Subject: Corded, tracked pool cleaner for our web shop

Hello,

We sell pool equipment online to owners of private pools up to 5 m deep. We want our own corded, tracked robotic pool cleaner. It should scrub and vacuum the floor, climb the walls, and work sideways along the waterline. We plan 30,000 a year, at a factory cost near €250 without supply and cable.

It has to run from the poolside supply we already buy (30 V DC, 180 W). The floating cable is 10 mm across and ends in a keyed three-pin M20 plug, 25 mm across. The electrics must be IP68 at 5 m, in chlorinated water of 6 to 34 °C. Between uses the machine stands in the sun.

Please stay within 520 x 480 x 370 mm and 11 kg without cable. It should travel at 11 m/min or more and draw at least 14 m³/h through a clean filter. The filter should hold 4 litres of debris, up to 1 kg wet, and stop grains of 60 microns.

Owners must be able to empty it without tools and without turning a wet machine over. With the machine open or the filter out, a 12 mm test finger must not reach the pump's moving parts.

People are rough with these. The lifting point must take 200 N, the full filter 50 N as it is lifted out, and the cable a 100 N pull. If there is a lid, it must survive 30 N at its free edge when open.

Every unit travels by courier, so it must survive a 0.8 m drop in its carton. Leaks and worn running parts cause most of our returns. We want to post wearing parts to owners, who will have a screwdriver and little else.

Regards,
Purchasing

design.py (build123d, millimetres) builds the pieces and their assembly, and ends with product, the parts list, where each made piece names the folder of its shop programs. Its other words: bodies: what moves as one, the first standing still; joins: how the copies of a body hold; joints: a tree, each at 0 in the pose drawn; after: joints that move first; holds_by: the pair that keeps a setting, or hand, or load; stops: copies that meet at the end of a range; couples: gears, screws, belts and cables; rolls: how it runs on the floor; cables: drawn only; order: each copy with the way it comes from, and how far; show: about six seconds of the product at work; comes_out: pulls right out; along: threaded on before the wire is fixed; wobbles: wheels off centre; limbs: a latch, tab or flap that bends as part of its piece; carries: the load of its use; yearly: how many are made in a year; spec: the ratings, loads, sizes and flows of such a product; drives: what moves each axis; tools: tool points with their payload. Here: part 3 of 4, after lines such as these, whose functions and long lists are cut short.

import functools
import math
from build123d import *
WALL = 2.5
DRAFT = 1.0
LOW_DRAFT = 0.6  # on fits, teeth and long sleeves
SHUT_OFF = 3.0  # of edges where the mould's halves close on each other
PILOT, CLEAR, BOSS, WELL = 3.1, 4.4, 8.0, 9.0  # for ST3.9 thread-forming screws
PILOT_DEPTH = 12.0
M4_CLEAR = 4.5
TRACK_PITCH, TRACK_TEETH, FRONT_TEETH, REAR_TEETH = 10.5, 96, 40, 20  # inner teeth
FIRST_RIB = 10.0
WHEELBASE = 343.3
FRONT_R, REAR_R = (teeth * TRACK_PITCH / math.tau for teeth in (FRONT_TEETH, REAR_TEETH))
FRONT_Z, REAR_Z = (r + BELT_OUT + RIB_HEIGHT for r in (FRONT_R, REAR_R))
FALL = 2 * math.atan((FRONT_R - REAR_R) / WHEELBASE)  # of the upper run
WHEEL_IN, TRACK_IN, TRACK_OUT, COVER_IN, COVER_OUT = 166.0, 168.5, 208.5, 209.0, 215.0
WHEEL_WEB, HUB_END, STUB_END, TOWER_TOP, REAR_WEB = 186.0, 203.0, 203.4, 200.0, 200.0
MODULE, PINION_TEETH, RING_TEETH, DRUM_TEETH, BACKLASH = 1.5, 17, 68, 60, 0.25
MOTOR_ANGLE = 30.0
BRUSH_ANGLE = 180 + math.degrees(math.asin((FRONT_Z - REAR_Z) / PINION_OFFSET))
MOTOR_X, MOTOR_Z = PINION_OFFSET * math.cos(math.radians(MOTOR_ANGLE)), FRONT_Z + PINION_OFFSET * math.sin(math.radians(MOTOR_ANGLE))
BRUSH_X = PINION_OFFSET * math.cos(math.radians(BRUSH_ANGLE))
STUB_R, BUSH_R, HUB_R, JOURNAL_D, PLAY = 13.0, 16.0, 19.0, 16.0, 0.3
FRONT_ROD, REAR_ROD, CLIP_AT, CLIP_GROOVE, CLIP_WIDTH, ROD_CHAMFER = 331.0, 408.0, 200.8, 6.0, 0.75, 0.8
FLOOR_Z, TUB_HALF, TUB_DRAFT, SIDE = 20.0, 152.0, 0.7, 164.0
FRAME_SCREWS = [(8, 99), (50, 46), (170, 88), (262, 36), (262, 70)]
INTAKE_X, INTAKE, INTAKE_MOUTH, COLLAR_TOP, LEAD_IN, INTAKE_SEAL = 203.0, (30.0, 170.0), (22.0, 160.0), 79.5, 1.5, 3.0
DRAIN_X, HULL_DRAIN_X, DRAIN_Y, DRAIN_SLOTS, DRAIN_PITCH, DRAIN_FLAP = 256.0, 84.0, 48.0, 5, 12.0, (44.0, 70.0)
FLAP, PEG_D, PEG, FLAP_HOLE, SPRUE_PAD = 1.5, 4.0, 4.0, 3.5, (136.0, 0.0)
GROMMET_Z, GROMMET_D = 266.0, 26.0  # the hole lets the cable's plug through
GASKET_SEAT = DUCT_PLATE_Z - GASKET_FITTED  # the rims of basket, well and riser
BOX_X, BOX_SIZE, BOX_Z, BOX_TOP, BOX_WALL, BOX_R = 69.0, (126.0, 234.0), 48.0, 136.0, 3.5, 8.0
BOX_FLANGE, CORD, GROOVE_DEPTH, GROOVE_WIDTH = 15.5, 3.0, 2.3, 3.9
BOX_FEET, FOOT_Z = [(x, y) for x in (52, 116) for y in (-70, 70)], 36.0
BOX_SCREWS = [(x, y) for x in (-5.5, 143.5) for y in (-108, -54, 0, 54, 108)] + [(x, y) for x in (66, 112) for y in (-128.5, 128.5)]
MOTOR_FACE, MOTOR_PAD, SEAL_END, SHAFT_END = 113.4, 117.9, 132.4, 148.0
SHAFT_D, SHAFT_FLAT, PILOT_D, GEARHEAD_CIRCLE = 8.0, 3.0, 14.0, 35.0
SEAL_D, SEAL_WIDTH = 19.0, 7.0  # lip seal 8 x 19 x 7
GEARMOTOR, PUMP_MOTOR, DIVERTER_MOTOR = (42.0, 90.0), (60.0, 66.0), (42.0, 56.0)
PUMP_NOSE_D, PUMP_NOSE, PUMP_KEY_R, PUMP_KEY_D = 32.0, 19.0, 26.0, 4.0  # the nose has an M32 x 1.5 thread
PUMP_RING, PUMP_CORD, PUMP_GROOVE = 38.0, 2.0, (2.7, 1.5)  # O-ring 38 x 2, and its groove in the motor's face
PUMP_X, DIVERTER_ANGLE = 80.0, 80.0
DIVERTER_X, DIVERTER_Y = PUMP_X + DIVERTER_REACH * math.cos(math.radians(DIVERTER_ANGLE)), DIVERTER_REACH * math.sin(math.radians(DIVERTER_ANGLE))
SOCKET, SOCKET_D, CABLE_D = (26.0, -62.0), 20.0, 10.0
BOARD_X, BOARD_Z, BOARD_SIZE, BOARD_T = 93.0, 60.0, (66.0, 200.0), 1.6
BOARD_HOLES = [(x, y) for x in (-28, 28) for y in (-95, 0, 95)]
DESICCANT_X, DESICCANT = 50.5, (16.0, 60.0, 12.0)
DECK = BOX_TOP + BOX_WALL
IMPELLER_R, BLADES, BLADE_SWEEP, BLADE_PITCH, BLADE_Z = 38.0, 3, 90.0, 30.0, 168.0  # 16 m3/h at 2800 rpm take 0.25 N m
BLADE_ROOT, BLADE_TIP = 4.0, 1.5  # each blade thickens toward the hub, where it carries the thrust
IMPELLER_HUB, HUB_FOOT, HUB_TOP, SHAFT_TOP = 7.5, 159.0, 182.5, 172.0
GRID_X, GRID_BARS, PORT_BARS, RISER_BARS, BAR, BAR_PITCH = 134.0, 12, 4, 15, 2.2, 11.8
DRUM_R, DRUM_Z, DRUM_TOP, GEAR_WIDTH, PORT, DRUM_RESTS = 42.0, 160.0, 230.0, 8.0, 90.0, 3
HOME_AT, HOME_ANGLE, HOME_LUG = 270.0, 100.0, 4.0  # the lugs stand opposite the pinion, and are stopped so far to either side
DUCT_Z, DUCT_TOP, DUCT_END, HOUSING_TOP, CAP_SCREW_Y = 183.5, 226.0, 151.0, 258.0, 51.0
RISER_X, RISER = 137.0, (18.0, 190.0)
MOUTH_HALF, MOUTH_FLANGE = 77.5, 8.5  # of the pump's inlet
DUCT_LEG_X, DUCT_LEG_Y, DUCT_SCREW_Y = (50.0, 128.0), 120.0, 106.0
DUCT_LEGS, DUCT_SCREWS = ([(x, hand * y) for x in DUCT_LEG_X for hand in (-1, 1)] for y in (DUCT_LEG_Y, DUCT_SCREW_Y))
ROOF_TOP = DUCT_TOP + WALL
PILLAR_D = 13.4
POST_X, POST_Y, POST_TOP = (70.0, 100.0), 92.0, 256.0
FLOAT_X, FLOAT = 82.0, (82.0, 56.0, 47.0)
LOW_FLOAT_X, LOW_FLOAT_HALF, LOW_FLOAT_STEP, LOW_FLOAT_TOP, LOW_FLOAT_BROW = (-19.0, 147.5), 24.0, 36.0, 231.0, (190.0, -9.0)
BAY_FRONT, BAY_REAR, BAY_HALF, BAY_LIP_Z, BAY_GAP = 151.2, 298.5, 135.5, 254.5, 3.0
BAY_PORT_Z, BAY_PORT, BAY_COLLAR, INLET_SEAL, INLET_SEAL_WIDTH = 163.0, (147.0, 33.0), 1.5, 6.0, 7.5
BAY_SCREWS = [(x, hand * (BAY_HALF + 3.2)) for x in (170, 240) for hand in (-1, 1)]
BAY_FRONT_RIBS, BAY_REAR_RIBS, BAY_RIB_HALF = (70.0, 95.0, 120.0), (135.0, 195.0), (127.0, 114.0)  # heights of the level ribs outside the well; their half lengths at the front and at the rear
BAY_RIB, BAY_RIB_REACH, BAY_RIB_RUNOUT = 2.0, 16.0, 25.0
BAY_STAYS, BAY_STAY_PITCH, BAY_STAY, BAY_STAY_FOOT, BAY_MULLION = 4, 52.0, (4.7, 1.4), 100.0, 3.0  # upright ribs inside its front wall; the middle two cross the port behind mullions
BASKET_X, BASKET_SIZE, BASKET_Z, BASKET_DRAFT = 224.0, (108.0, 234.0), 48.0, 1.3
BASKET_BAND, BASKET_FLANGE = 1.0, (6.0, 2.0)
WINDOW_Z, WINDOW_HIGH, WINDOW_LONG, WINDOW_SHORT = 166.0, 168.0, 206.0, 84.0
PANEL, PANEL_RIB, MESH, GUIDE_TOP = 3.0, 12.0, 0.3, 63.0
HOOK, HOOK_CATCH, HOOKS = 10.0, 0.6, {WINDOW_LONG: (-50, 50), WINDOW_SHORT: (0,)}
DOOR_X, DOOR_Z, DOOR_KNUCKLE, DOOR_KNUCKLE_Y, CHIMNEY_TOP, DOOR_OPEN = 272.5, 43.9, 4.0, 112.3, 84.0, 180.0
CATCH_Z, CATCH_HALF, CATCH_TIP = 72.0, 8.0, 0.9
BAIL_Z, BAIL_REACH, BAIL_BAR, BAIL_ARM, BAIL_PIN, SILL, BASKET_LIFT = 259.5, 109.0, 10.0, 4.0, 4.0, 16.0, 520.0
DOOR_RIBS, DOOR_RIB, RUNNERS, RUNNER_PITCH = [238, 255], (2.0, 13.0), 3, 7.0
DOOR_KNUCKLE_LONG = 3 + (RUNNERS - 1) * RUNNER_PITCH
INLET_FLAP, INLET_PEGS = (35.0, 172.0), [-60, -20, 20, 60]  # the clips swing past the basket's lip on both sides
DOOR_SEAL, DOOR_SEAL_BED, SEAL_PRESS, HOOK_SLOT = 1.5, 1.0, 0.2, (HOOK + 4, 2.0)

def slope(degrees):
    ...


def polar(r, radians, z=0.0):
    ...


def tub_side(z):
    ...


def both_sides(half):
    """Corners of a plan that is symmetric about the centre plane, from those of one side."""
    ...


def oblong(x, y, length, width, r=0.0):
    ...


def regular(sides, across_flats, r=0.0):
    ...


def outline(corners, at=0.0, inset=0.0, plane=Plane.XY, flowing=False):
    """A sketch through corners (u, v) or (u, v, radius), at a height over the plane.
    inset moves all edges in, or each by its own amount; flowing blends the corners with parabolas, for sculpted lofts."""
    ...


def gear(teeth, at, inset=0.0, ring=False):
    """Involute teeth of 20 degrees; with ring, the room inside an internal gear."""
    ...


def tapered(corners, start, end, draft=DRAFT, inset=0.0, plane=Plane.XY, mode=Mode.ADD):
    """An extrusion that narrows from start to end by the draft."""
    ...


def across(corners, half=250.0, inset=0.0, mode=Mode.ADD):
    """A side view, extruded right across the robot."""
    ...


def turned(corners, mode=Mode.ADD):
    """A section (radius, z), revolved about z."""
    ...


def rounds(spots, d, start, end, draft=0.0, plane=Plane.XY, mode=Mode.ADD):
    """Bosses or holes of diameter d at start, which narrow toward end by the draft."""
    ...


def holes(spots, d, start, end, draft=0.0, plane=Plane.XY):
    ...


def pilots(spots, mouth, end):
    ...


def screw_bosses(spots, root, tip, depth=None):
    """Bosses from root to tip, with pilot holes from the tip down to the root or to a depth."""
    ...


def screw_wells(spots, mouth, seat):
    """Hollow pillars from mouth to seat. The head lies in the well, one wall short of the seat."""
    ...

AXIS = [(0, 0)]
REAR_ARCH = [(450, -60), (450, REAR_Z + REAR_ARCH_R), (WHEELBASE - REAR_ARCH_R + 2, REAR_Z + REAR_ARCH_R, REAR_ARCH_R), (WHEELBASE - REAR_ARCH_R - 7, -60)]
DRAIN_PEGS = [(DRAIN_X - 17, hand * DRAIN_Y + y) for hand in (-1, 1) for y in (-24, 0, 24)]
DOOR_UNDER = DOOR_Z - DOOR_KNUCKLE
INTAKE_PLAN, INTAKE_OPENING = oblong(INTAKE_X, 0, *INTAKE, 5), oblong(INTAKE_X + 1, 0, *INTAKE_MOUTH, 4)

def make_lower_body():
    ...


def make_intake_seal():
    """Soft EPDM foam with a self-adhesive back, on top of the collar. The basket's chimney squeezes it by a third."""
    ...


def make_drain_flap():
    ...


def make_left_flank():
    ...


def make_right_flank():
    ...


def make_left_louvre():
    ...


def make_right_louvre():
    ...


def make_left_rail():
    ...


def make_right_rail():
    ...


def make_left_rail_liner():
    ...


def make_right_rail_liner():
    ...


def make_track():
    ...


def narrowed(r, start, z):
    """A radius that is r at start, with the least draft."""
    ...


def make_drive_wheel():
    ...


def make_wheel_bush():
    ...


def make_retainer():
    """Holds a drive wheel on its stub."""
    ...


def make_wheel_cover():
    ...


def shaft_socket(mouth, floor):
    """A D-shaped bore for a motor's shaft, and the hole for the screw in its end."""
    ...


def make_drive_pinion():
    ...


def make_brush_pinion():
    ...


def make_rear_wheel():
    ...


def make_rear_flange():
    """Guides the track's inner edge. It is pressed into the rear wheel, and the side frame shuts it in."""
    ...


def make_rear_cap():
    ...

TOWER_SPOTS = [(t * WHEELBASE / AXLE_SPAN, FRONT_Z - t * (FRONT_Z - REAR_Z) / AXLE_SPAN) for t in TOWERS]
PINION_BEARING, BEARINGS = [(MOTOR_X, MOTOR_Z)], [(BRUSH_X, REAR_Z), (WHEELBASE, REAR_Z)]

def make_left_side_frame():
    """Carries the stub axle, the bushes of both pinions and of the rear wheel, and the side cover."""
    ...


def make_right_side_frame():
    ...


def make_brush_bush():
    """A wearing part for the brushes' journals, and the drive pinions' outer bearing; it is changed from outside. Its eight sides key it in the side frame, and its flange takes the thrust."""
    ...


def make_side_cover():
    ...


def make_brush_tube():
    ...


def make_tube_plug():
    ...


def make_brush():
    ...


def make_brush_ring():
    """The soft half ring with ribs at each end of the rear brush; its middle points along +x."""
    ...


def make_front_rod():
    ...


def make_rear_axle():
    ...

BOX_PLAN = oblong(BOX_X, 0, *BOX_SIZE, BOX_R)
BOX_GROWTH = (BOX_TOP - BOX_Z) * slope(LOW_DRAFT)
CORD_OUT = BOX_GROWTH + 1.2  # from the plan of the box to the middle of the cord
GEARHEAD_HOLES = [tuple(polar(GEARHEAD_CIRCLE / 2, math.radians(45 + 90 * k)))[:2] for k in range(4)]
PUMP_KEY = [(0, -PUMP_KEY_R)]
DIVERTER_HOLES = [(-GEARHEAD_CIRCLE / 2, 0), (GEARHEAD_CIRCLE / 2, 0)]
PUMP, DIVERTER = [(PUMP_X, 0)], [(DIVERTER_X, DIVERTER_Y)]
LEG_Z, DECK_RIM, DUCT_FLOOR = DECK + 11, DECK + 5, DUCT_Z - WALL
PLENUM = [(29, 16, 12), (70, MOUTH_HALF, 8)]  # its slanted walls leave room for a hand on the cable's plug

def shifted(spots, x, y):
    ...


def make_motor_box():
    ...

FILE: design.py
def make_motor_box_cover():
    rear = BOX_X + BOX_SIZE[0] / 2 + BOX_FLANGE + 0.8
    with BuildPart() as plenum:  # a wall up to the pump duct, open only toward the basket well; its flanges seat the inlet seal
        tapered(both_sides(PLENUM + [(rear, MOUTH_HALF)]), DECK, DUCT_FLOOR, LOW_DRAFT)
        for hand in (-1, 1):
            tapered(oblong(rear - 1.4, hand * (MOUTH_HALF + MOUTH_FLANGE / 2 - 1), 2.8, MOUTH_FLANGE + 2), DECK, DUCT_FLOOR, LOW_DRAFT)
        tapered(both_sides(PLENUM + [(rear + 10, MOUTH_HALF)]), DECK, DUCT_FLOOR, -LOW_DRAFT, WALL + 0.3, mode=Mode.SUBTRACT)
    with BuildPart() as bar:
        tapered(oblong(0, 0, 8, BAR + 0.4, 1), DECK, DUCT_FLOOR - 0.2, LOW_DRAFT)
    with BuildPart() as rest:
        tapered(oblong(DRUM_R + 0.5, 0, 7, 3.4, 1), DECK, DRUM_Z)
    with BuildPart() as cover:
        tapered(BOX_PLAN, BOX_TOP, DECK_RIM, inset=-BOX_FLANGE - 1.1)
        tapered(BOX_PLAN, DECK_RIM, DECK, inset=0.8 - BOX_FLANGE, mode=Mode.SUBTRACT)
        for y in (-104, -30, 30, 104):  # ribs against the water's pressure
            tapered(oblong(BOX_X, y, BOX_SIZE[0] + 2 * BOX_FLANGE, 2.2), DECK, DECK_RIM)
        for x in (BOX_X - 60, BOX_X + 66):
            tapered(oblong(x, 0, 2.2, BOX_SIZE[1] + 2 * BOX_FLANGE), DECK, DECK_RIM)
        holes(BOX_SCREWS, BOSS, DECK, DECK_RIM, -DRAFT)
        add(plenum.part)
        with Locations((GRID_X, 0, 0)), GridLocations(0, BAR_PITCH, 1, GRID_BARS):  # the grid keeps fingers from the impeller
            add(bar.part)
        with Locations((PUMP_X, 0, 0)), PolarLocations(0, DRUM_RESTS):  # the diverter drum stands on these
            add(rest.part)
        # a lip inside the rim centres the cover on the box
        tapered(BOX_PLAN, BOX_TOP, BOX_TOP - 3, 3, BOX_WALL - BOX_GROWTH + 0.25)
        tapered(BOX_PLAN, BOX_TOP - 3, BOX_TOP, 3, BOX_WALL + 1.4, mode=Mode.SUBTRACT)
        rounds(DIVERTER, SEAL_D + 6, DECK, DECK + SEAL_WIDTH, DRAFT)
        holes(DIVERTER, SEAL_D - 0.06, DECK, DECK + SEAL_WIDTH)
        holes(DIVERTER, SEAL_D + 1, DECK + SEAL_WIDTH, DECK + SEAL_WIDTH - 0.6, 45)
        holes(DIVERTER, PILOT_D + 0.2, BOX_TOP, DECK)
        holes(shifted(DIVERTER_HOLES, DIVERTER_X, DIVERTER_Y), M4_CLEAR, BOX_TOP, DECK)
        holes(PUMP, PUMP_NOSE_D + 0.2, BOX_TOP, DECK)
        holes(PUMP, PUMP_NOSE_D + 1.2, BOX_TOP, BOX_TOP + 0.6, 45)
        rounds(shifted(PUMP_KEY, PUMP_X, 0), PUMP_KEY_D, BOX_TOP, BOX_TOP - 4, 3)  # keeps the pump motor from turning
        holes([SOCKET], SOCKET_D + 0.3, BOX_TOP, DECK)
        holes(BOX_SCREWS, CLEAR, BOX_TOP, DECK)
        screw_bosses(DUCT_LEGS, DECK, LEG_Z, LEG_Z - DECK)
    return cover.part


def make_control_board():
    with BuildPart() as board:
        extrude(outline(oblong(0, 0, *BOARD_SIZE, 3)), BOARD_T)
        holes(BOARD_HOLES, 3.2, 0, BOARD_T)
    return board.part


# Pump and diverter

BLADE_RISE = BLADE_PITCH * BLADE_SWEEP / 360


def blade_section(share, below=(BLADE_ROOT / 2, BLADE_TIP / 2), above=(BLADE_ROOT / 2, BLADE_TIP / 2), reach=IMPELLER_R):
    """below and above: how far it reaches from the blade's middle, at the root and at the tip."""
    z = BLADE_Z + BLADE_RISE * share
    return outline([(5.5, z - below[0]), (reach, z - below[1]), (reach, z + above[1]), (5.5, z + above[0])], plane=Plane.XZ.rotated((0, 0, BLADE_SWEEP * share)), flowing=True)


def under_blade():
    """All that lies under one blade, up to its middle."""
    return Solid.make_loft([blade_section(k / 6, (BLADE_RISE * k / 6 + BLADE_Z - HUB_FOOT + 2,) * 2, (0, 0), IMPELLER_R + 3).outer_wire() for k in range(7)])


def make_impeller():
    with BuildPart() as blade:
        rounds(AXIS, 2 * IMPELLER_HUB + 0.1, HUB_FOOT, HUB_TOP, -DRAFT)  # under the blade the hub's draft runs the other way
        add(under_blade(), mode=Mode.INTERSECT)
        loft([blade_section(k / 6) for k in range(7)])
    with BuildPart() as impeller:
        rounds(AXIS, 2 * IMPELLER_HUB, HUB_FOOT, HUB_TOP, DRAFT)
        with PolarLocations(0, BLADES):
            add(blade.part)
        holes(AXIS, 9.4, SHAFT_TOP + 3, HUB_TOP, -DRAFT)
        shaft_socket(HUB_FOOT, SHAFT_TOP)
    return impeller.part


DRUM_GEAR_TOP = DRUM_Z + GEAR_WIDTH
SHROUD_R = DRUM_R - 2.2
DRUM_BORE = [(0, DRUM_Z), (SHROUD_R + 1.5, DRUM_Z), (SHROUD_R, DRUM_Z + 4), (narrowed(SHROUD_R, DRUM_Z + 4, DRUM_TOP), DRUM_TOP), (0, DRUM_TOP)]
DRUM_PORT = [(0, 0), *(tuple(polar(90, math.radians(hand * PORT / 2)))[:2] for hand in (-1, 1))]
LUG_TIP = DRUM_R + 4


def make_diverter_drum():
    """Shrouds the impeller, and turns its port to the left duct, the right duct or the riser.
    It is open on top: the pressure doesn't lift it, and the jet that holds the robot to a wall never stops."""
    with BuildSketch(Plane.XY.offset(DUCT_Z)) as port:  # bars across it keep fingers out
        add(outline(DRUM_PORT))
        with GridLocations(0, BAR_PITCH, 1, PORT_BARS):
            Rectangle(4 * DRUM_R, BAR, mode=Mode.SUBTRACT)
    with BuildPart() as drum:
        extrude(gear(DRUM_TEETH, DRUM_Z), GEAR_WIDTH, dir=(0, 0, 1))
        turned([(0, DRUM_GEAR_TOP), (DRUM_R + 0.2, DRUM_GEAR_TOP), (narrowed(DRUM_R + 0.2, DRUM_GEAR_TOP, DRUM_TOP - 1), DRUM_TOP - 1), (DRUM_R - 1.2, DRUM_TOP), (0, DRUM_TOP)])
        for hand in (-1, 1):  # two teeth go on upward as lugs, and find the zero in the pump duct's notch
            tapered(oblong(LUG_TIP - 3, 0, 6, 2.8), DRUM_Z, DRUM_GEAR_TOP + HOME_LUG, plane=Plane.XY.rotated((0, 0, HOME_AT + hand * 360 / DRUM_TEETH)))
        turned(DRUM_BORE, Mode.SUBTRACT)
        extrude(port.sketch, DUCT_TOP - DUCT_Z, dir=(0, 0, 1), mode=Mode.SUBTRACT)
    return drum.part


DIVERTER_SHAFT_TOP = DRUM_GEAR_TOP - 3


def make_diverter_pinion():
    with BuildPart() as pinion:
        extrude(gear(PINION_TEETH, DRUM_Z), GEAR_WIDTH, dir=(0, 0, 1))
        rounds(AXIS, 14, DRUM_Z, DRUM_Z - 8, DRAFT)
        turned([(6.6, DRUM_GEAR_TOP), (7, DRUM_Z + WALL), (8.6, DRUM_Z + WALL), (9, DRUM_GEAR_TOP)], Mode.SUBTRACT)
        shaft_socket(DRUM_Z - 8, DIVERTER_SHAFT_TOP)
    return pinion.part


SIDE_DUCT = [(PUMP_X - 26, 20), (PUMP_X + 26, 20), (124, DUCT_END + 10), (66, DUCT_END + 10)]
REAR_DUCT = both_sides([(PUMP_X + 20, 18), (RISER_X - RISER[0] / 2 + 1, 50), (RISER_X - RISER[0] / 2 + 5, 50)])
RISER_PLAN = oblong(RISER_X, 0, *RISER, 4)
DUCT_LIMITS = oblong(PUMP_X, 0, 300, 2 * DUCT_END)
DUCT_REAR, RISER_HALF = RISER_X + RISER[0] / 2 + WALL, RISER[1] / 2 + WALL
HOUSING_BORE = DRUM_R + 0.6
CAP_SCREWS = [(PUMP_X, hand * CAP_SCREW_Y) for hand in (-1, 1)]
POSTS = [(x, hand * POST_Y) for x in POST_X for hand in (-1, 1)]


@functools.cache
def manifold_skin(inset=0.0):
    more = WALL - inset
    with BuildPart() as manifold:
        rounds(PUMP, 2 * (HOUSING_BORE + more), DUCT_Z, HOUSING_TOP, LOW_DRAFT)
        for duct in (SIDE_DUCT, [(x, -y) for x, y in SIDE_DUCT]):
            tapered(duct, DUCT_Z, DUCT_TOP + more, inset=-more)
        tapered(REAR_DUCT, DUCT_Z, HOUSING_TOP - inset, inset=-more)
        tapered(RISER_PLAN, DUCT_Z, GASKET_SEAT, LOW_DRAFT, -more)
    return manifold.part


def make_manifold():
    with BuildPart() as bar:
        tapered(oblong(0, 0, RISER[0] + 1, BAR - 0.4), GASKET_SEAT, GASKET_SEAT - 6)
    with BuildPart() as manifold:
        add(manifold_skin())
        for x, y in DUCT_SCREWS:
            extrude(outline(oblong(x + math.copysign(5, PUMP_X - x), y, 22, 12, 5), DUCT_Z), WALL)
        tapered(oblong(PUMP_X, 0, 2, 2 * CAP_SCREW_Y - BOSS + 3), ROOF_TOP, HOUSING_TOP - 3, LOW_DRAFT)  # ties the cap's bosses to the housing
        add(manifold_skin(WALL), mode=Mode.SUBTRACT)
        tapered(DUCT_LIMITS, DUCT_Z, GASKET_SEAT + 1, SHUT_OFF, mode=Mode.INTERSECT)
        with Locations((RISER_X, 0, 0)), GridLocations(0, BAR_PITCH, 1, RISER_BARS):  # they keep fingers and dirt out of the riser when the lid is open
            add(bar.part)
        holes(DUCT_SCREWS, CLEAR, DUCT_Z, DUCT_Z + WALL)
        screw_bosses(CAP_SCREWS, ROOF_TOP, HOUSING_TOP, PILOT_DEPTH)
        holes(CAP_SCREWS, 4.6, DUCT_TOP, HOUSING_TOP - PILOT_DEPTH - WALL, DRAFT)
        # hollow posts for the upper floats
        rounds(POSTS, PILLAR_D, ROOF_TOP, POST_TOP, DRAFT)
        holes(POSTS, WELL - 0.4, DUCT_TOP, POST_TOP - WALL, DRAFT)
    return manifold.part


CAP_R = narrowed(HOUSING_BORE + WALL, DUCT_Z, HOUSING_TOP)


def make_pump_cap():
    """Shuts the manifold over the impeller, which comes out upward through the drum."""
    spigot_r = CAP_R - WALL - PLAY / 2
    with BuildPart() as cap:
        turned([(0, WALL), (CAP_R, WALL), (CAP_R, 0), (spigot_r, 0), (spigot_r - 0.1, -2.5), (spigot_r - 0.8, -4), (spigot_r - 1.8, -4), (spigot_r - 2, 0), (0, 0)])
        extrude(outline(oblong(0, 0, 12, 2 * CAP_SCREW_Y + 11, 5.5)), WALL)
        tapered(oblong(0, 0, 2, 2 * CAP_R - 4), WALL, WALL + 8)  # stiffens it, and is gripped to lift it
        holes(shifted(CAP_SCREWS, -PUMP_X, 0), CLEAR, 0, WALL)
    return cap.part


def make_pump_duct():
    """The floor of the manifold and the roof of the pump's inlet, on four legs. Its sleeve is the drum's bearing, and holds its gear down."""
    side, sleeve_end = DUCT_LEG_Y + 13, DRUM_GEAR_TOP + 0.5
    plan = both_sides([(28.5, 16, 12), (54, 54, 10), (54, 95, 3), (41, 95, 5), (41, side, 6), (61, side), (61, DUCT_END), (128, DUCT_END), (128, side), (137, side, 5), (137, RISER_HALF + 0.5), (DUCT_REAR, RISER_HALF + 0.5, 4)])
    notch = [(0, 0), *(tuple(polar(70, math.radians(HOME_AT + k * HOME_ANGLE / 3)))[:2] for k in (-3, -1, 1, 3))]
    with BuildPart() as duct:
        extrude(outline(plan, DUCT_FLOOR), WALL, dir=(0, 0, 1))
        rounds(PUMP, 2 * (DRUM_R + 0.4 + WALL), DUCT_FLOOR, sleeve_end, DRAFT)
        holes(PUMP, 2 * (DRUM_R + 0.35), DUCT_Z, sleeve_end, -LOW_DRAFT)
        tapered(shifted(notch, PUMP_X, 0), sleeve_end, sleeve_end + HOME_LUG + 0.5, mode=Mode.SUBTRACT)  # its ends stop the drum's lugs, just past its range
        for x, y in DUCT_SCREWS:  # ties each boss to its leg
            tapered(oblong(x, y + math.copysign(6, y), 2, 7), DUCT_FLOOR, DUCT_Z - PILOT_DEPTH + 1)
        screw_wells(DUCT_LEGS, DUCT_Z, LEG_Z)
        screw_bosses(DUCT_SCREWS, DUCT_FLOOR, DUCT_Z - PILOT_DEPTH)
        holes(DUCT_SCREWS, PILOT, DUCT_Z, DUCT_FLOOR - 1)
    return duct.part


# Floats of rigid closed-cell foam, 1.2 litres. With the 2.2 litres of the motor box they leave about 0.35 kg of weight under water, midway between the axles,
# and put the lift 13 mm above the weight. All other hollows flood

FLOAT_POSTS = [(x - FLOAT_X, 0) for x in POST_X]
LOW_FLOAT_Y = (DUCT_LEG_Y + DUCT_SCREW_Y) / 2


def make_upper_float():
    """Grips two posts, and lies close under the top cover."""
    with BuildPart() as block:
        tapered(oblong(0, 0, *FLOAT[:2], 15), 0, FLOAT[2], 2)
        fillet(block.faces().sort_by(Axis.Z)[-1].edges(), 6)
        holes(FLOAT_POSTS, PILLAR_D - 0.3, 0, POST_TOP - ROOF_TOP + 1, DRAFT)
    return block.part


def make_lower_float():
    """Lies between box cover and pump duct, keyed by the duct's legs; one piece serves both sides."""
    (front, rear), top = LOW_FLOAT_X, DUCT_FLOOR - 0.3
    with BuildPart() as block:
        tapered(both_sides([(front, LOW_FLOAT_HALF, 6), (rear, LOW_FLOAT_HALF, 6)]), DECK_RIM, LOW_FLOAT_TOP)
        across([(LOW_FLOAT_STEP, top, 4), (rear + 5, top), (rear + 5, LOW_FLOAT_TOP + 5), (LOW_FLOAT_STEP - 1.5, LOW_FLOAT_TOP + 5)], mode=Mode.SUBTRACT)
        across([(front, LOW_FLOAT_BROW[0]), (LOW_FLOAT_BROW[1], LOW_FLOAT_TOP + 1), (front, LOW_FLOAT_TOP + 1)], mode=Mode.SUBTRACT)  # clears the front cover
        for x in DUCT_LEG_X:
            holes([(x, y - LOW_FLOAT_Y) for y in (DUCT_LEG_Y, DUCT_SCREW_Y)], PILLAR_D, DECK_RIM, top, -DRAFT)
            tapered(oblong(x, 0, BOSS + 1, DUCT_LEG_Y - DUCT_SCREW_Y), DECK_RIM, top, -DRAFT, mode=Mode.SUBTRACT)
    return block.part


# Basket and well

BAY_PLAN = both_sides([(BAY_FRONT, BAY_HALF, 6), (BAY_REAR, BAY_HALF, 6)])
BAY_FOOT, BAY_GATE = FLOOR_Z + WALL, BAY_SCREWS[-1][1] + BOSS / 2
BAY_WALL = Plane((BAY_FRONT + (BAY_PORT_Z - BAY_FOOT) * slope(LOW_DRAFT), 0, BAY_PORT_Z), x_dir=(0, -1, 0), z_dir=(-1, 0, slope(LOW_DRAFT)))  # the outside of its front wall
BAY_PORT_PLAN = oblong(0, 0, *BAY_PORT, 2)
BASKET_PLAN = oblong(BASKET_X, 0, *BASKET_SIZE, 3.5)


def basket_growth(z):
    return (z - BASKET_Z) * slope(BASKET_DRAFT)

def make_basket_well():
    """Shuts the basket in, so that the pump draws through the intake and the filters. The port in its front wall leads to the pump.
    Ribs hold the long walls against the suction, so that the inlet seal stays squeezed."""
    narrowing = lambda z: (z - BAY_FOOT) * slope(LOW_DRAFT)
    with BuildPart() as port:
        tapered(BAY_PORT_PLAN, WALL, -WALL - 0.5, 2, plane=BAY_WALL)
        for y in (-BAY_STAY_PITCH / 2, BAY_STAY_PITCH / 2):
            tapered(oblong(y, 0, BAY_MULLION, 2 * BAY_PORT[1]), -WALL - 0.5, WALL, 2, plane=BAY_WALL, mode=Mode.SUBTRACT)
    with BuildPart() as well:
        tapered(BAY_PLAN, BAY_FOOT, GASKET_SEAT, LOW_DRAFT)
        for wall, way, heights, half in zip((BAY_FRONT, BAY_REAR), (-1, 1), (BAY_FRONT_RIBS, BAY_REAR_RIBS), BAY_RIB_HALF):
            for z in heights:
                loft([outline(oblong(0, z, 2 * half, BAY_RIB), wall + way * (out - narrowing(z)), inset, Plane.YZ)
                      for out, inset in ((-0.5, 0), (BAY_RIB_REACH, [BAY_RIB_REACH * slope(LOW_DRAFT), BAY_RIB_RUNOUT] * 2))], ruled=True)
        tapered(BAY_PLAN, BAY_FOOT, BAY_LIP_Z, LOW_DRAFT, WALL, mode=Mode.SUBTRACT)
        tapered(BAY_PLAN, GASKET_SEAT, BAY_LIP_Z + WALL, LOW_DRAFT, narrowing(GASKET_SEAT) + WALL - 0.2, mode=Mode.SUBTRACT)
        # a lip all round stiffens the well, and backs the basket's rim when the mesh is clogged
        tapered(BASKET_PLAN, BAY_LIP_Z + WALL, BAY_LIP_Z, SHUT_OFF, -basket_growth(BAY_LIP_Z + WALL) - BASKET_BAND - BAY_GAP, mode=Mode.SUBTRACT)
        across(REAR_ARCH, inset=-WALL - 0.05, mode=Mode.SUBTRACT)
        tapered(BAY_PORT_PLAN, 0, WALL, 2, -BAY_COLLAR, BAY_WALL)
        add(port.part, mode=Mode.SUBTRACT)
        for k in range(BAY_STAYS):
            y, (deep, thick) = (k - (BAY_STAYS - 1) / 2) * BAY_STAY_PITCH, BAY_STAY
            loft([outline(oblong(BAY_FRONT + narrowing(z) + WALL + deep / 2 - 0.25, y, deep + 0.5, thick + 2 * (z - BAY_STAY_FOOT) * slope(0.52)), z) for z in (BAY_STAY_FOOT, BAY_LIP_Z)], ruled=True)
        rounds(BAY_SCREWS, BOSS, BAY_FOOT, BAY_FOOT + PILOT_DEPTH, LOW_DRAFT)
        pilots(BAY_SCREWS, BAY_FOOT, BAY_FOOT + PILOT_DEPTH)
        extrude(outline(oblong(BASKET_X, BAY_GATE - 4, 10, 8), BAY_FOOT), WALL)  # a tab keeps the gate's scar off the foot
    return well.part


INLET_SEAL_HOLE, INLET_SEAL_PLAN = (oblong(0, 0, *(size + 2 * (BAY_COLLAR + more) for size in BAY_PORT), 3.5) for more in (-0.2, INLET_SEAL_WIDTH))


def make_inlet_seal():
    """Soft EPDM foam, stretched over the well's collar. The motor unit squeezes it by a third."""
    with BuildPart() as seal:
        extrude(outline(INLET_SEAL_PLAN), INLET_SEAL)
        extrude(outline(INLET_SEAL_HOLE), INLET_SEAL, mode=Mode.SUBTRACT)
    return seal.part


BASKET_FOOT = DOOR_Z - 5
LUG_X = DOOR_X - 5.5


def basket_half(size, z):
    return size / 2 + basket_growth(z)


def basket_wall(angle):
    """The outside of one wall at the middle of its window; z points into the basket."""
    out = polar(1, math.radians(angle))
    half = basket_half(BASKET_SIZE[angle % 180 // 90], WINDOW_Z)
    return Plane(Vector(BASKET_X, 0, WINDOW_Z) + out * half, x_dir=polar(1, math.radians(angle - 90)), z_dir=Vector(0, 0, slope(BASKET_DRAFT)) - out)


def panel_seat(angle):
    """The inside of that wall, which the flow presses the panel onto; z points out of the basket."""
    wall = basket_wall(angle)
    return Plane(wall.origin + wall.z_dir * WALL * math.cos(math.radians(BASKET_DRAFT)), x_dir=-wall.x_dir, z_dir=-wall.z_dir)


WINDOWS = {0: WINDOW_LONG, 180: WINDOW_LONG, 90: WINDOW_SHORT, 270: WINDOW_SHORT}
CATCH_POCKET, CATCH_FLOOR = oblong(0, CATCH_Z + 2, 2 * CATCH_HALF + 1.5, 4), BASKET_X - BASKET_SIZE[0] / 2 + CATCH_TIP + 0.15
BAND_FOOT = WINDOW_Z + WINDOW_HIGH / 2 - 2
BAIL_HIGH = 4.7  # half the depth of its arms


def window(angle, depth):
    """A window's outline, at a depth behind its wall's face."""
    return outline(oblong(0, -depth * slope(BASKET_DRAFT), WINDOWS[angle], WINDOW_HIGH, 3), depth, plane=basket_wall(angle))


def make_basket():
    inner, rear = BASKET_SIZE[0] / 2 - WALL, BASKET_X + BASKET_SIZE[0] / 2
    with BuildPart() as basket:
        tapered(BASKET_PLAN, BASKET_Z, GASKET_SEAT, -BASKET_DRAFT)
        # a thicker band and a flange stiffen the rim; the panels' hooks catch behind the band and behind pads under the windows
        tapered(BASKET_PLAN, BAND_FOOT, GASKET_SEAT, -BASKET_DRAFT, -basket_growth(BAND_FOOT) - BASKET_BAND)
        extrude(outline(BASKET_PLAN, GASKET_SEAT - BASKET_FLANGE[1], -basket_growth(GASKET_SEAT) - BASKET_FLANGE[0]), BASKET_FLANGE[1])
        for angle, width in WINDOWS.items():
            extrude([outline(oblong(x, -WINDOW_HIGH / 2 - 2, HOOK + 4, 6), -BASKET_BAND, plane=basket_wall(angle)) for x in HOOKS[width]], BASKET_BAND + 1)
        tapered(BASKET_PLAN, BASKET_Z, GASKET_SEAT, -BASKET_DRAFT, WALL, mode=Mode.SUBTRACT)
        # the sill stiffens the rear wall, covers the gap behind the door and carries the lugs of its hinge
        tapered(oblong(BASKET_X + (BASKET_SIZE[0] - SILL) / 2 - 1, 0, SILL, BASKET_SIZE[1] - 4), BASKET_Z, BASKET_Z + WALL, SHUT_OFF)
        tapered(oblong(BASKET_X - inner, 0, 2.4, 2 * CATCH_HALF + 10), BASKET_Z, BASKET_Z + WALL, SHUT_OFF)  # a lip that meets the door's seal behind the latch's opening
        for hand in (-1, 1):
            lug = [(LUG_X, hand * (DOOR_KNUCKLE_Y + 0.4)), (rear, hand * (DOOR_KNUCKLE_Y + 0.4)), (rear, hand * BASKET_SIZE[1] / 2, 3.5), (LUG_X, hand * BASKET_SIZE[1] / 2)]
            tapered(lug, BASKET_Z, BASKET_FOOT)
            holes([(DOOR_X, DOOR_Z)], 3.3, -hand * DOOR_KNUCKLE_Y, -hand * (DOOR_KNUCKLE_Y + 6), plane=Plane.XZ)
            for y in (-BAIL_REACH - 2, BAIL_REACH + 2):  # the folded bail rests on these ribs
                loft([outline([(BASKET_X + hand * x, y + side * half) for x, side in ((low, -1), (high, -1), (high, 1), (low, 1))], z)
                      for z, low, high, half in ((BASKET_Z, inner - 0.3, inner + 1, 2.9), (BAIL_Z - BAIL_HIGH, inner + 1.6, basket_half(BASKET_SIZE[0], BAIL_Z) - 1.5, 1))], ruled=True)
        for angle in WINDOWS:
            extrude(window(angle, WALL + 1), WALL + BASKET_BAND + 2, dir=polar(1, math.radians(angle)), mode=Mode.SUBTRACT)
        extrude(outline(CATCH_POCKET, CATCH_FLOOR, plane=Plane.YZ), WALL, dir=(-1, 0, 0), mode=Mode.SUBTRACT)
        for hand in (-1, 1):
            holes([(0, BAIL_Z)], BAIL_PIN - 0.05, BASKET_X, BASKET_X + hand * (basket_half(BASKET_SIZE[0], BAIL_Z) + BASKET_BAND + 0.5), plane=Plane.YZ)
    return basket.part


CHIMNEY = oblong(INTAKE_X, 0, INTAKE[0] + 2 * WALL + 0.2, INTAKE[1] + 2 * WALL + 0.2, 7.5)
FLAP_X = INTAKE_X - 2
FLAP_PEGS = [(FLAP_X - 13, y) for y in INLET_PEGS]
DOOR_TOP, DOOR_FRONT = BASKET_Z - 0.1, BASKET_X - BASKET_SIZE[0] / 2
DOOR_LATCH = [(DOOR_FRONT + x, z) for x, z in (  # a barb, its lead-in and a tab for the finger
    (-3.1, DOOR_TOP - WALL), (-1.1, DOOR_TOP - WALL), (-0.8, CATCH_Z + 0.2), (CATCH_TIP, CATCH_Z + 0.2), (CATCH_TIP, CATCH_Z + 0.9), (-4.6, CATCH_Z + 8), (-5.8, CATCH_Z + 7.4), (-3.4, CATCH_Z + 1))]
LATCH_ROOT = 14.0  # half width of the strip that carries the latch
DOOR_SEAL_Z = DOOR_TOP - DOOR_SEAL_BED
DOOR_SEAL_PLAN = both_sides([(DOOR_FRONT + 2, CATCH_HALF + 2.5), (DOOR_FRONT + 1, CATCH_HALF + 2.5), (DOOR_FRONT + 1, BASKET_SIZE[1] / 2 - 1), (LUG_X - 4, BASKET_SIZE[1] / 2 - 1)])
DOOR_SEAL_HOLE = oblong(BASKET_X - 7.25, 0, 81.5, 223)


def make_door_seal(more=SEAL_PRESS):
    """Very soft EPDM foam, pressed into a groove round the door. The basket's walls and sill squeeze it by a quarter."""
    with BuildPart() as seal:
        extrude(outline(DOOR_SEAL_PLAN, 0, -more), DOOR_SEAL, dir=(0, 0, 1))
        extrude(outline(DOOR_SEAL_HOLE, 0, more), DOOR_SEAL, dir=(0, 0, 1), mode=Mode.SUBTRACT)
    return seal.part


def make_basket_door():
    half, under = BASKET_SIZE[1] / 2, DOOR_TOP - WALL
    plan = both_sides([(DOOR_LATCH[0][0], LATCH_ROOT), (DOOR_FRONT - 4, LATCH_ROOT + 3), (DOOR_FRONT - 4, half, 4), (LUG_X - 4, half), (LUG_X - 4, DOOR_KNUCKLE_Y), (DOOR_X, DOOR_KNUCKLE_Y)])
    knuckle = [(DOOR_X - DOOR_KNUCKLE - 0.3, DOOR_TOP), *oblong(DOOR_X, DOOR_Z, 2 * DOOR_KNUCKLE, 2 * DOOR_KNUCKLE, DOOR_KNUCKLE - 0.1)[:3]]
    with BuildPart() as door:
        extrude(outline(plan, under), WALL, dir=(0, 0, 1))
        add(make_door_seal(0).moved(Location((0, 0, DOOR_SEAL_Z))), mode=Mode.SUBTRACT)  # the seal's groove
        for hand in (-1, 1):
            extrude(outline(knuckle, -hand * DOOR_KNUCKLE_Y, plane=Plane.XZ), DOOR_KNUCKLE_LONG, dir=(0, -hand, 0))
            for y in (DOOR_KNUCKLE_Y - 1.5 - k * RUNNER_PITCH for k in range(RUNNERS)):  # runners that stand on the tub's ribs, brace the knuckles and stop the open door
                tapered([(x, hand * y + side) for x, side in ((DOOR_FRONT - 2, -1.25), (DOOR_X - 1, -1.25), (DOOR_X - 1, 1.25), (DOOR_FRONT - 2, 1.25))], under, DOOR_UNDER)
            holes([(DOOR_X, DOOR_Z)], 2.95, -hand * (DOOR_KNUCKLE_Y - DOOR_KNUCKLE_LONG), -hand * DOOR_KNUCKLE_Y, plane=Plane.XZ)
        tapered(oblong(DOOR_FRONT - 2.1, 0, 2, 2 * DOOR_KNUCKLE_Y - 1), under, DOOR_UNDER)  # stiffens the front edge and the root of the latch
        for x in DOOR_RIBS:
            tapered(oblong(x, 0, DOOR_RIB[0], 2 * DOOR_KNUCKLE_Y - 4), DOOR_TOP, DOOR_TOP + DOOR_RIB[1])
        # the chimney slides over the tub's collar, and keeps the dirt from falling back into the intake
        tapered(CHIMNEY, DOOR_TOP, CHIMNEY_TOP, inset=-WALL)
        tapered(CHIMNEY, under, CHIMNEY_TOP - WALL, mode=Mode.SUBTRACT)
        loft([outline(CHIMNEY, under, -LEAD_IN), outline(CHIMNEY, under + 2, 0.1)], ruled=True, mode=Mode.SUBTRACT)
        extrude(outline(INTAKE_OPENING, CHIMNEY_TOP - WALL), WALL, mode=Mode.SUBTRACT)
        rounds(FLAP_PEGS, PEG_D, CHIMNEY_TOP, CHIMNEY_TOP + PEG, LOW_DRAFT)
        extrude(outline(oblong(DOOR_FRONT + 0.5, 0, 3.2, 2 * CATCH_HALF + 2), under), WALL, mode=Mode.SUBTRACT)
        across(DOOR_LATCH, CATCH_HALF)
    return door.part


def make_inlet_flap():
    with BuildPart() as flap:
        extrude(outline(oblong(0, 0, *INLET_FLAP, 5)), FLAP)
        holes(shifted(FLAP_PEGS, -FLAP_X, 0), FLAP_HOLE, 0, FLAP)
    return flap.part


BAIL_HALF = basket_half(BASKET_SIZE[0], BAIL_Z) - WALL - 0.6


def make_bail():
    """Lies flat inside the rim; x is its hinge. Each arm is shut in on its pin, between the basket's wall and a push-on washer."""
    reach, between = BAIL_REACH + BAIL_BAR / 2, 2 * BAIL_HALF - BAIL_ARM
    eye = [(-BAIL_HIGH, -BAIL_HIGH, BAIL_HIGH - 0.1), (reach + 1, -BAIL_HIGH), (reach + 1, BAIL_HIGH), (-BAIL_HIGH, BAIL_HIGH, BAIL_HIGH - 0.1)]
    with BuildPart() as bail:
        extrude(outline(oblong(0, BAIL_REACH, between, BAIL_BAR - 2), -WALL / 2), WALL)
        for hand in (-1, 1):
            for x in (-between / 2, between / 2):
                tapered(oblong(x, reach / 2 - BAIL_HIGH, BAIL_ARM, reach + 2 * BAIL_HIGH, 1.5), 0, hand * BAIL_HIGH)
            for y in (reach - 1, reach + 1 - BAIL_BAR):
                tapered(oblong(0, y, between, 2), 0, hand * BAIL_HIGH)
        extrude(outline(eye, plane=Plane.YZ), BAIL_HALF + 1, both=True, mode=Mode.INTERSECT)
        holes(AXIS, BAIL_PIN + PLAY, -BAIL_HALF, BAIL_HALF, plane=Plane.YZ)
    return bail.part


def mesh_plan(width):
    return oblong(0, 0, width - 8, WINDOW_HIGH - 9, 3)


def filter_mesh(width):
    with BuildPart() as mesh:
        extrude(outline(mesh_plan(width)), MESH)
    return mesh.part


def panel_panes(width, columns):
    wide, high = (width - 16 + 3) / columns, (WINDOW_HIGH - 18 + 3) / 2
    return [oblong((i - (columns - 1) / 2) * wide, j * high / 2, wide - 3, high - 3, 2) for i in range(columns) for j in (-1, 1)]


PANEL_EDGE, HOOK_BARB = WINDOW_HIGH / 2 - 0.1, WALL + BASKET_BAND + 0.1


def panel_rib(x, length, angle):
    """A rib on a bar, deepest in its middle, against the pressure of a clogged mesh."""
    levels = ((-PANEL, 2.4, length), (-PANEL - 3, 2.3, length - 0.2), (-PANEL - PANEL_RIB, 2, length - 50))
    loft([outline(oblong(x, 0, thick, reach), z, plane=Plane.XY.rotated((0, 0, angle))) for z, thick, reach in levels], ruled=True)


def filter_panel(width, columns):
    """A frame that is moulded onto its mesh, lies inside the basket's wall and snaps into the window."""
    barb = WINDOW_HIGH / 2 + HOOK_CATCH
    hook = [(PANEL_EDGE - 1, 0), (PANEL_EDGE, 0), (PANEL_EDGE, HOOK_BARB), (barb, HOOK_BARB), (barb, HOOK_BARB + 0.5), (PANEL_EDGE - 0.3, HOOK_BARB + 2.3), (PANEL_EDGE - 0.8, HOOK_BARB + 2.3)]
    with BuildPart() as panel:
        extrude(outline(oblong(0, 0, width + 8, WINDOW_HIGH + 8, 4), -PANEL), PANEL)
        extrude([outline(pane, -PANEL) for pane in panel_panes(width, columns)], PANEL, mode=Mode.SUBTRACT)
        for pane in panel_panes(width, columns)[:-2:2]:
            panel_rib(pane[1][0] + 1.5, WINDOW_HIGH - 12, 0)
        panel_rib(0, width - 10, 90)
        for hand in (-1, 1):
            extrude(outline(oblong(hand * (width / 2 - 1), 0, 1.6, WINDOW_HIGH - 20)), 2)
            for x in HOOKS[width]:  # the slot for the mould lies wholly behind the basket's wall, and takes a seal
                extrude(outline(oblong(x, hand * (PANEL_EDGE + HOOK_SLOT[1] / 2), *HOOK_SLOT), -PANEL), PANEL, mode=Mode.SUBTRACT)
                extrude(outline([(hand * y, z) for y, z in hook], x, plane=Plane.YZ), HOOK / 2, both=True)
        extrude(outline(mesh_plan(width), -MESH), MESH, mode=Mode.SUBTRACT)
    return panel.part


HOOK_SEAL_Y = PANEL_EDGE + HOOK_SLOT[1] / 2


def make_hook_seal():
    """Soft EPDM foam, pressed into the slot at a panel's hook. It covers the gap there, and the flow holds it against the basket's wall."""
    with BuildPart() as seal:
        extrude(outline(oblong(0, 0, *HOOK_SLOT), 0, -SEAL_PRESS), PANEL)
    return seal.part


def make_long_filter_panel():
    return filter_panel(WINDOW_LONG, 4)


def make_short_filter_panel():
    return filter_panel(WINDOW_SHORT, 2)


def make_long_filter_mesh():
    return filter_mesh(WINDOW_LONG)


def make_short_filter_mesh():
    return filter_mesh(WINDOW_SHORT)


# Bought parts

def tapping_screw(d, length):
    head, high = 1.9 * d, 0.83 * d
    with BuildPart() as screw:
        turned([(0, -length), (0.4, -length), (d / 2, 0.8 * d - length), (d / 2, 0), (head / 2, 0), (head / 2, 0.55 * high), (0.33 * head, high), (0, high)])
        with Locations((0, 0, high)), PolarLocations(0, 2, angular_range=180):
            Box(0.55 * head, 0.12 * head, high, mode=Mode.SUBTRACT)
    return screw.part


def make_motor_screw():
    with BuildPart() as screw:
        turned([(0, -10), (1.55, -10), (2, -9.5), (2, 0), (4, 0), (4, 1.4), (2.45, 3.1), (0, 3.1)])
        with Locations((0, 0, 3.1)), PolarLocations(0, 2, angular_range=180):
            Box(4.4, 0.9, 3, mode=Mode.SUBTRACT)
    return screw.part


def dowel(d, length):
    with BuildPart() as pin:
        turned([(0, 0), (0.4 * d, 0), (d / 2, d / 10), (d / 2, length - d / 10), (0.4 * d, length), (0, length)])
    return pin.part


BAIL_PIN_LENGTH = 12.0


def make_bail_pin():
    with BuildPart() as pin:
        add(dowel(BAIL_PIN, BAIL_PIN_LENGTH))
        turned([(0, -1), (2.6, -1), (3, -0.6), (3, 0), (BAIL_PIN / 2, 0), (BAIL_PIN / 2, 1), (0, 1)])
    return pin.part


def make_axle_clip():
    with BuildPart() as clip:
        rounds(AXIS, 12, 0, 0.7)
        holes(AXIS, CLIP_GROOVE, 0, 0.7)
        extrude(outline(oblong(5, 0, 10, 5.2)), 0.7, mode=Mode.SUBTRACT)
    return clip.part


MOTOR_THREAD, SHAFT_ROOT = 8.0, 14.0


def motor(size, tapped, head):
    """A motor's case below z = 0: its gearhead or end shield of length head, its can and the cap over its sensors."""
    r, length = size[0] / 2, size[1]
    with BuildPart() as case:
        turned([(0, -length), (r - 2, -length, 1.5), (r - 2, 8 - length), (r - 0.5, 8 - length), (r - 0.5, -head), (r, -head), (r, 0), (PILOT_D / 2, 0), (PILOT_D / 2, 2.5), (0, 2.5)])
        holes(AXIS, SHAFT_D + 0.06, -SHAFT_ROOT - 0.05, 2.5)
        if tapped:
            holes(tapped, 4, 0, -MOTOR_THREAD)
    return case.part


PUMP_SEALS = [PUMP_NOSE - k * SEAL_WIDTH for k in (2, 1)]


def make_pump_motor():
    """Its stainless nose stands out through the box cover. It holds two seals with grease between them, and gives the motor's heat to the pump's stream."""
    r, seat, (wide, deep) = PUMP_NOSE_D / 2, SEAL_D / 2 - 0.03, PUMP_GROOVE
    with BuildPart() as case:
        add(motor(PUMP_MOTOR, [], 10))
        turned([(SHAFT_D / 2 + 0.5, 0), (r, 0), (r, PUMP_NOSE - 1), (r - 1, PUMP_NOSE), (seat + 0.5, PUMP_NOSE), (seat, PUMP_NOSE - 0.6), (seat, PUMP_SEALS[0]), (SHAFT_D / 2 + 0.5, PUMP_SEALS[0])])
        turned(oblong((PUMP_RING + wide) / 2 - 0.1, -deep / 2, wide, deep), Mode.SUBTRACT)
        holes(PUMP_KEY, PUMP_KEY_D + 0.2, 0, -5)
    return case.part


def make_pump_ring():
    with BuildPart() as ring:
        Torus((PUMP_RING + PUMP_CORD) / 2, PUMP_CORD / 2)
    return ring.part


def motor_shaft(length, flat):
    with BuildPart() as shaft:
        turned([(0, -SHAFT_ROOT), (SHAFT_D / 2, -SHAFT_ROOT), (SHAFT_D / 2, length - 0.5), (SHAFT_D / 2 - 0.5, length), (2, length), (2, length - 10), (0, length - 10)])
        extrude(outline(oblong(SHAFT_FLAT + 2, 0, 4, SHAFT_D), length - flat), flat, mode=Mode.SUBTRACT)
    return shaft.part


def make_lip_seal():
    with BuildPart() as seal:
        turned([(SHAFT_D / 2 - 0.2, 0), (SEAL_D / 2, 0), (SEAL_D / 2, SEAL_WIDTH), (SEAL_D / 2 - 1.5, SEAL_WIDTH), (SEAL_D / 2 - 1.8, 2), (SHAFT_D / 2 + 1.8, 2), (SHAFT_D / 2 + 1.5, SEAL_WIDTH - 1),
                (SHAFT_D / 2 - 0.2, SEAL_WIDTH - 1.6), (SHAFT_D / 2 + 0.4, 2.5)])
    return seal.part


def make_box_seal():
    path = outline(BOX_PLAN, 0, -CORD_OUT).outer_wire()
    with BuildPart() as seal:
        sweep(Plane(path @ 0, z_dir=path % 0) * Face(Wire.make_circle(CORD / 2)), path)
    return seal.part


def make_push_clip():
    """A push-on washer; its teeth bite into a moulded peg."""
    with BuildPart() as clip:
        turned([(PEG_D / 2 - 0.07, 1), (3.8, 0), (5.75, 0), (5.75, 0.3), (3.9, 0.3), (PEG_D / 2 - 0.07, 1.3)])
    return clip.part


SOCKET_TOP, PLUG_TOP, PLUG_D, GROMMET_TOP = 16.0, 36.0, 25.0, 8.0


def make_power_socket():
    """On top of the box cover, with an M20 x 1.5 thread below for its nut and above for the plug's."""
    with BuildPart() as socket:
        turned([(0, -15), (7, -15), (7, -11), (SOCKET_D / 2, -11), (SOCKET_D / 2, 0), (13.5, 0), (13.5, 4), (SOCKET_D / 2, 4), (SOCKET_D / 2, SOCKET_TOP), (7, SOCKET_TOP), (7, 4), (0, 4)])
    return socket.part


LOCK_NUT = 5.0


def make_lock_nut(d):
    with BuildPart() as nut:
        extrude(outline(regular(6, d + 4)), LOCK_NUT)
        holes(AXIS, d, 0, LOCK_NUT)
    return nut.part


def make_cable_plug():
    with BuildPart() as plug:
        turned([(0, 4), (6.95, 4), (6.95, SOCKET_TOP), (SOCKET_D / 2, SOCKET_TOP), (SOCKET_D / 2, 6), (PLUG_D / 2, 6), (PLUG_D / 2, 22, 2), (9, 22), (7, PLUG_TOP), (CABLE_D / 2, PLUG_TOP), (CABLE_D / 2, 22), (0, 22)])
    return plug.part


def make_cable_grommet():
    """Its two halves close round the cable and grip it as they snap into the hole; drawn as one."""
    r = GROMMET_D / 2 - 0.05
    with BuildPart() as grommet:
        turned([(CABLE_D / 2, -8), (r - 5, -8), (r - 5, 2), (r - 1.3, 2), (r - 1.3, -WALL - 4), (r - 0.4, -WALL - 4), (r + 0.75, -WALL - 0.7), (r + 0.75, -WALL - 0.1), (r, -WALL - 0.1), (r, 0),
                (r + 2, 0), (r + 2, 4, 1.5), (8.5, 5), (7.5, GROMMET_TOP), (CABLE_D / 2, GROMMET_TOP)])
    return grommet.part


def make_desiccant():
    with BuildPart() as bag:
        Box(*DESICCANT, align=(Align.CENTER, Align.CENTER, Align.MIN))
        fillet(bag.edges(), 3)
    return bag.part


# Places

HANDS = (-1, 1)  # left, right
SIDE_VIEW = Plane.XZ.location
GROOVE_ANGLE = math.degrees((FIRST_RIB - 1.5 * TRACK_PITCH) / FRONT_R) - 90  # of a tooth of the drive wheel
REAR_ANGLE = math.degrees((FIRST_RIB + 32.5 * TRACK_PITCH - WHEELBASE) / REAR_R) - 90 + 8 * 360 / REAR_TEETH  # and of the rear wheel
MESH_ANGLES = [a + RING_TEETH / PINION_TEETH * (GROOVE_ANGLE - a) for a in (MOTOR_ANGLE, BRUSH_ANGLE)]
DIVERTER_MESH = DIVERTER_ANGLE + 180 + 180 / PINION_TEETH + DIVERTER_ANGLE * DRUM_TEETH / PINION_TEETH


def axle(hand, x, z, angle=0.0, out=0.0, inward=False):
    """The place of a piece that turns about y on one side, with its x axis at an angle above the robot's."""
    way = polar(1, math.radians(angle))
    return Plane((x, hand * out, z), x_dir=(way.X, 0, way.Y), z_dir=(0, -hand if inward else hand, 0)).location


def side_screws(spots, head):
    """Screws of both sides that are driven from inside; head gives the distance of each head from the centre plane."""
    return [axle(hand, x, z, out=head(z) if callable(head) else head, inward=True) for hand in HANDS for x, z in spots]


def upright(spots, z, angle=0.0, down=False):
    return [Location((x, y, z), (180 * down, 0, angle)) for x, y in spots]


def front_wheels(out=0.0):
    return [axle(hand, 0, FRONT_Z, GROOVE_ANGLE, out) for hand in HANDS]


def drive_shafts(out=0.0):
    return [axle(hand, MOTOR_X, MOTOR_Z, MESH_ANGLES[0], out) for hand in HANDS]


def bail_pivots(half):
    return [Plane((BASKET_X + hand * half, 0, BAIL_Z), z_dir=(-hand, 0, 0)).location for hand in HANDS]


FRONT_BRUSHES = [axle(hand, BRUSH_X, REAR_Z, MESH_ANGLES[1]) for hand in HANDS]
REAR_BRUSHES = [axle(hand, WHEELBASE, REAR_Z, REAR_ANGLE) for hand in HANDS]
PANELS = {angle: panel_seat(angle).location for angle in WINDOWS}
UNDER_PANEL = Location((0, 0, -MESH))

if __name__ == "__main__":
    screw, long_screw, board_screw, motor_screw = tapping_screw(3.9, 13), tapping_screw(3.9, 19), tapping_screw(2.9, 9.5), make_motor_screw()
    door_pin, seal, clip, bush = dowel(3, 12), make_lip_seal(), make_push_clip(), make_brush_bush()
    drive_motor, drive_shaft = motor(GEARMOTOR, GEARHEAD_HOLES, 38), motor_shaft(SHAFT_END - MOTOR_FACE, 14.5)

    def copies(piece, places):
        return [place * piece for place in places]

    assembly = Compound(children=[
        make_lower_body(),  # Lower body-1
        *copies(make_drain_flap(), upright([(DRAIN_X, hand * DRAIN_Y) for hand in HANDS], FLOOR_Z - FLAP)),  # Drain flap
        *copies(clip, upright(DRAIN_PEGS, FLOOR_Z - FLAP, down=True) + upright(FLAP_PEGS, CHIMNEY_TOP + FLAP)),  # Flap clip
        Location((0, 0, COLLAR_TOP)) * make_intake_seal(),  # Intake seal-1
        make_basket_well(),  # Basket well-1
        BAY_WALL.location * make_inlet_seal(),  # Inlet seal-1
        *copies(screw, upright(BAY_SCREWS, FLOOR_Z, down=True)),  # Well screw
        SIDE_VIEW * make_left_side_frame(),  # Left side frame-1
        SIDE_VIEW * make_right_side_frame(),  # Right side frame-1
        *copies(screw, side_screws(FRAME_SCREWS, lambda z: tub_side(z) - WALL)),  # Frame screw
        *copies(bush, [axle(hand, x, z) for x, z in BEARINGS for hand in HANDS]),  # Brush bush
        *copies(bush, [axle(hand, MOTOR_X, MOTOR_Z) for hand in HANDS]),  # Pinion bush
        *copies(make_side_cover(), [axle(hand, 0, FRONT_Z, -math.degrees(FALL / 2)) for hand in HANDS]),  # Side cover
        *copies(screw, side_screws(TOWER_SPOTS, TOWER_TOP - WALL)),  # Side cover screw
        *copies(make_track(), [SIDE_VIEW, Location((0, TRACK_IN + TRACK_OUT, 0)) * SIDE_VIEW]),  # Track
        *copies(make_drive_wheel(), front_wheels()),  # Drive wheel
        *copies(make_wheel_bush(), front_wheels()),  # Wheel bush
        *copies(make_retainer(), front_wheels(STUB_END)),  # Retainer
        *copies(screw, front_wheels(STUB_END + WALL)),  # Retainer screw
        *copies(make_wheel_cover(), front_wheels()),  # Wheel cover
        *copies(make_drive_pinion(), drive_shafts()),  # Drive pinion
        *copies(make_brush_pinion(), FRONT_BRUSHES),  # Brush pinion
        *copies(make_rear_wheel(), REAR_BRUSHES),  # Rear wheel
        *copies(make_rear_flange(), REAR_BRUSHES),  # Rear wheel flange
        *copies(make_rear_cap(), REAR_BRUSHES),  # Rear wheel cap
        *copies(make_brush_tube(), FRONT_BRUSHES + REAR_BRUSHES),  # Brush tube
        *copies(make_tube_plug(), FRONT_BRUSHES + REAR_BRUSHES),  # Tube plug
        *copies(make_brush(), FRONT_BRUSHES + REAR_BRUSHES),  # Brush
        *copies(make_brush_ring(), REAR_BRUSHES),  # Brush ring
        FRONT_BRUSHES[0] * make_front_rod(),  # Front brush rod-1
        REAR_BRUSHES[0] * make_rear_axle(),  # Rear axle-1
        *copies(make_axle_clip(), [axle(hand, WHEELBASE, REAR_Z, out=CLIP_AT + 0.025) for hand in HANDS]),  # Axle clip
        make_motor_box(),  # Motor box-1
        make_motor_box_cover(),  # Motor box cover-1
        Location((0, 0, BOX_TOP - GROOVE_DEPTH / 2)) * make_box_seal(),  # Box seal-1
        *copies(screw, upright(BOX_SCREWS, DECK)),  # Box screw
        *copies(screw, upright(BOX_FEET, FOOT_Z - WALL, down=True)),  # Foot screw
        *copies(drive_motor, [axle(hand, MOTOR_X, MOTOR_Z, out=MOTOR_FACE) for hand in HANDS]),  # Drive gearmotor
        *copies(drive_shaft, drive_shafts(MOTOR_FACE)),  # Drive gearmotor shaft
        Location((PUMP_X, 0, BOX_TOP)) * make_pump_motor(),  # Pump motor-1
        Location((PUMP_X, 0, BOX_TOP)) * motor_shaft(SHAFT_TOP - BOX_TOP, 14),  # Pump motor shaft-1
        *copies(seal, [Location((PUMP_X, 0, BOX_TOP + z)) for z in PUMP_SEALS]),  # Pump seal
        Location((PUMP_X, 0, BOX_TOP - PUMP_GROOVE[1] / 2)) * make_pump_ring(),  # Pump O-ring-1
        Location((PUMP_X, 0, DECK)) * make_lock_nut(PUMP_NOSE_D),  # Pump nut-1
        Location((DIVERTER_X, DIVERTER_Y, BOX_TOP)) * motor(DIVERTER_MOTOR, DIVERTER_HOLES, 22),  # Diverter gearmotor-1
        *copies(motor_shaft(DIVERTER_SHAFT_TOP - BOX_TOP, 14), upright(DIVERTER, BOX_TOP, DIVERTER_MESH)),  # Diverter gearmotor shaft
        *copies(seal, [axle(hand, MOTOR_X, MOTOR_Z, out=SEAL_END - k * SEAL_WIDTH) for hand in HANDS for k in (2, 1)] + upright(DIVERTER, DECK)),  # Lip seal
        *copies(motor_screw, [axle(hand, x, z, out=MOTOR_PAD) for hand in HANDS for x, z in shifted(GEARHEAD_HOLES, MOTOR_X, MOTOR_Z)]
                + upright(shifted(DIVERTER_HOLES, DIVERTER_X, DIVERTER_Y), DECK)),  # Sealing screw
        *copies(motor_screw, drive_shafts(SHAFT_END + 3) + upright(PUMP, SHAFT_TOP + 3) + upright(DIVERTER, DIVERTER_SHAFT_TOP + 3)),  # Shaft screw
        Location((BOARD_X, 0, BOARD_Z)) * make_control_board(),  # Control board-1
        *copies(board_screw, upright(shifted(BOARD_HOLES, BOARD_X, 0), BOARD_Z + BOARD_T)),  # Board screw
        Location((DESICCANT_X, 0, BOX_Z + BOX_WALL)) * make_desiccant(),  # Desiccant bag-1
        Location((*SOCKET, DECK)) * make_power_socket(),  # Power socket-1
        Location((*SOCKET, BOX_TOP - LOCK_NUT)) * make_lock_nut(SOCKET_D),  # Socket nut-1
        Location((*SOCKET, DECK)) * make_cable_plug(),  # Cable plug-1
        Location((*SOCKET, GROMMET_Z)) * make_cable_grommet(),  # Cable grommet-1
        Location((PUMP_X, 0, 0)) * make_impeller(),  # Impeller-1
        Location((PUMP_X, 0, 0)) * make_diverter_drum(),  # Diverter drum-1
        *copies(make_diverter_pinion(), upright(DIVERTER, 0, DIVERTER_MESH)),  # Diverter pinion
        make_pump_duct(),  # Pump duct-1
        make_manifold(),  # Manifold-1
        *copies(screw, upright(DUCT_LEGS, LEG_Z + WALL) + upright(DUCT_SCREWS, DUCT_Z + WALL)),  # Duct screw
        Location((PUMP_X, 0, HOUSING_TOP)) * make_pump_cap(),  # Pump cap-1
        *copies(screw, upright(CAP_SCREWS, HOUSING_TOP + WALL)),  # Pump cap screw
        *copies(make_upper_float(), upright([(FLOAT_X, hand * POST_Y) for hand in HANDS], ROOF_TOP)),  # Upper float
        *copies(make_lower_float(), upright([(0, hand * LOW_FLOAT_Y) for hand in HANDS], 0)),  # Lower float
        SIDE_VIEW * make_left_flank(),  # Left flank-1
        SIDE_VIEW * make_right_flank(),  # Right flank-1
        SIDE_VIEW * make_left_louvre(),  # Left louvre-1
        SIDE_VIEW * make_right_louvre(),  # Right louvre-1
        SIDE_VIEW * make_left_rail(),  # Left rail-1
        SIDE_VIEW * make_right_rail(),  # Right rail-1
        SIDE_VIEW * make_left_rail_liner(),  # Left rail liner-1
        SIDE_VIEW * make_right_rail_liner(),  # Right rail liner-1
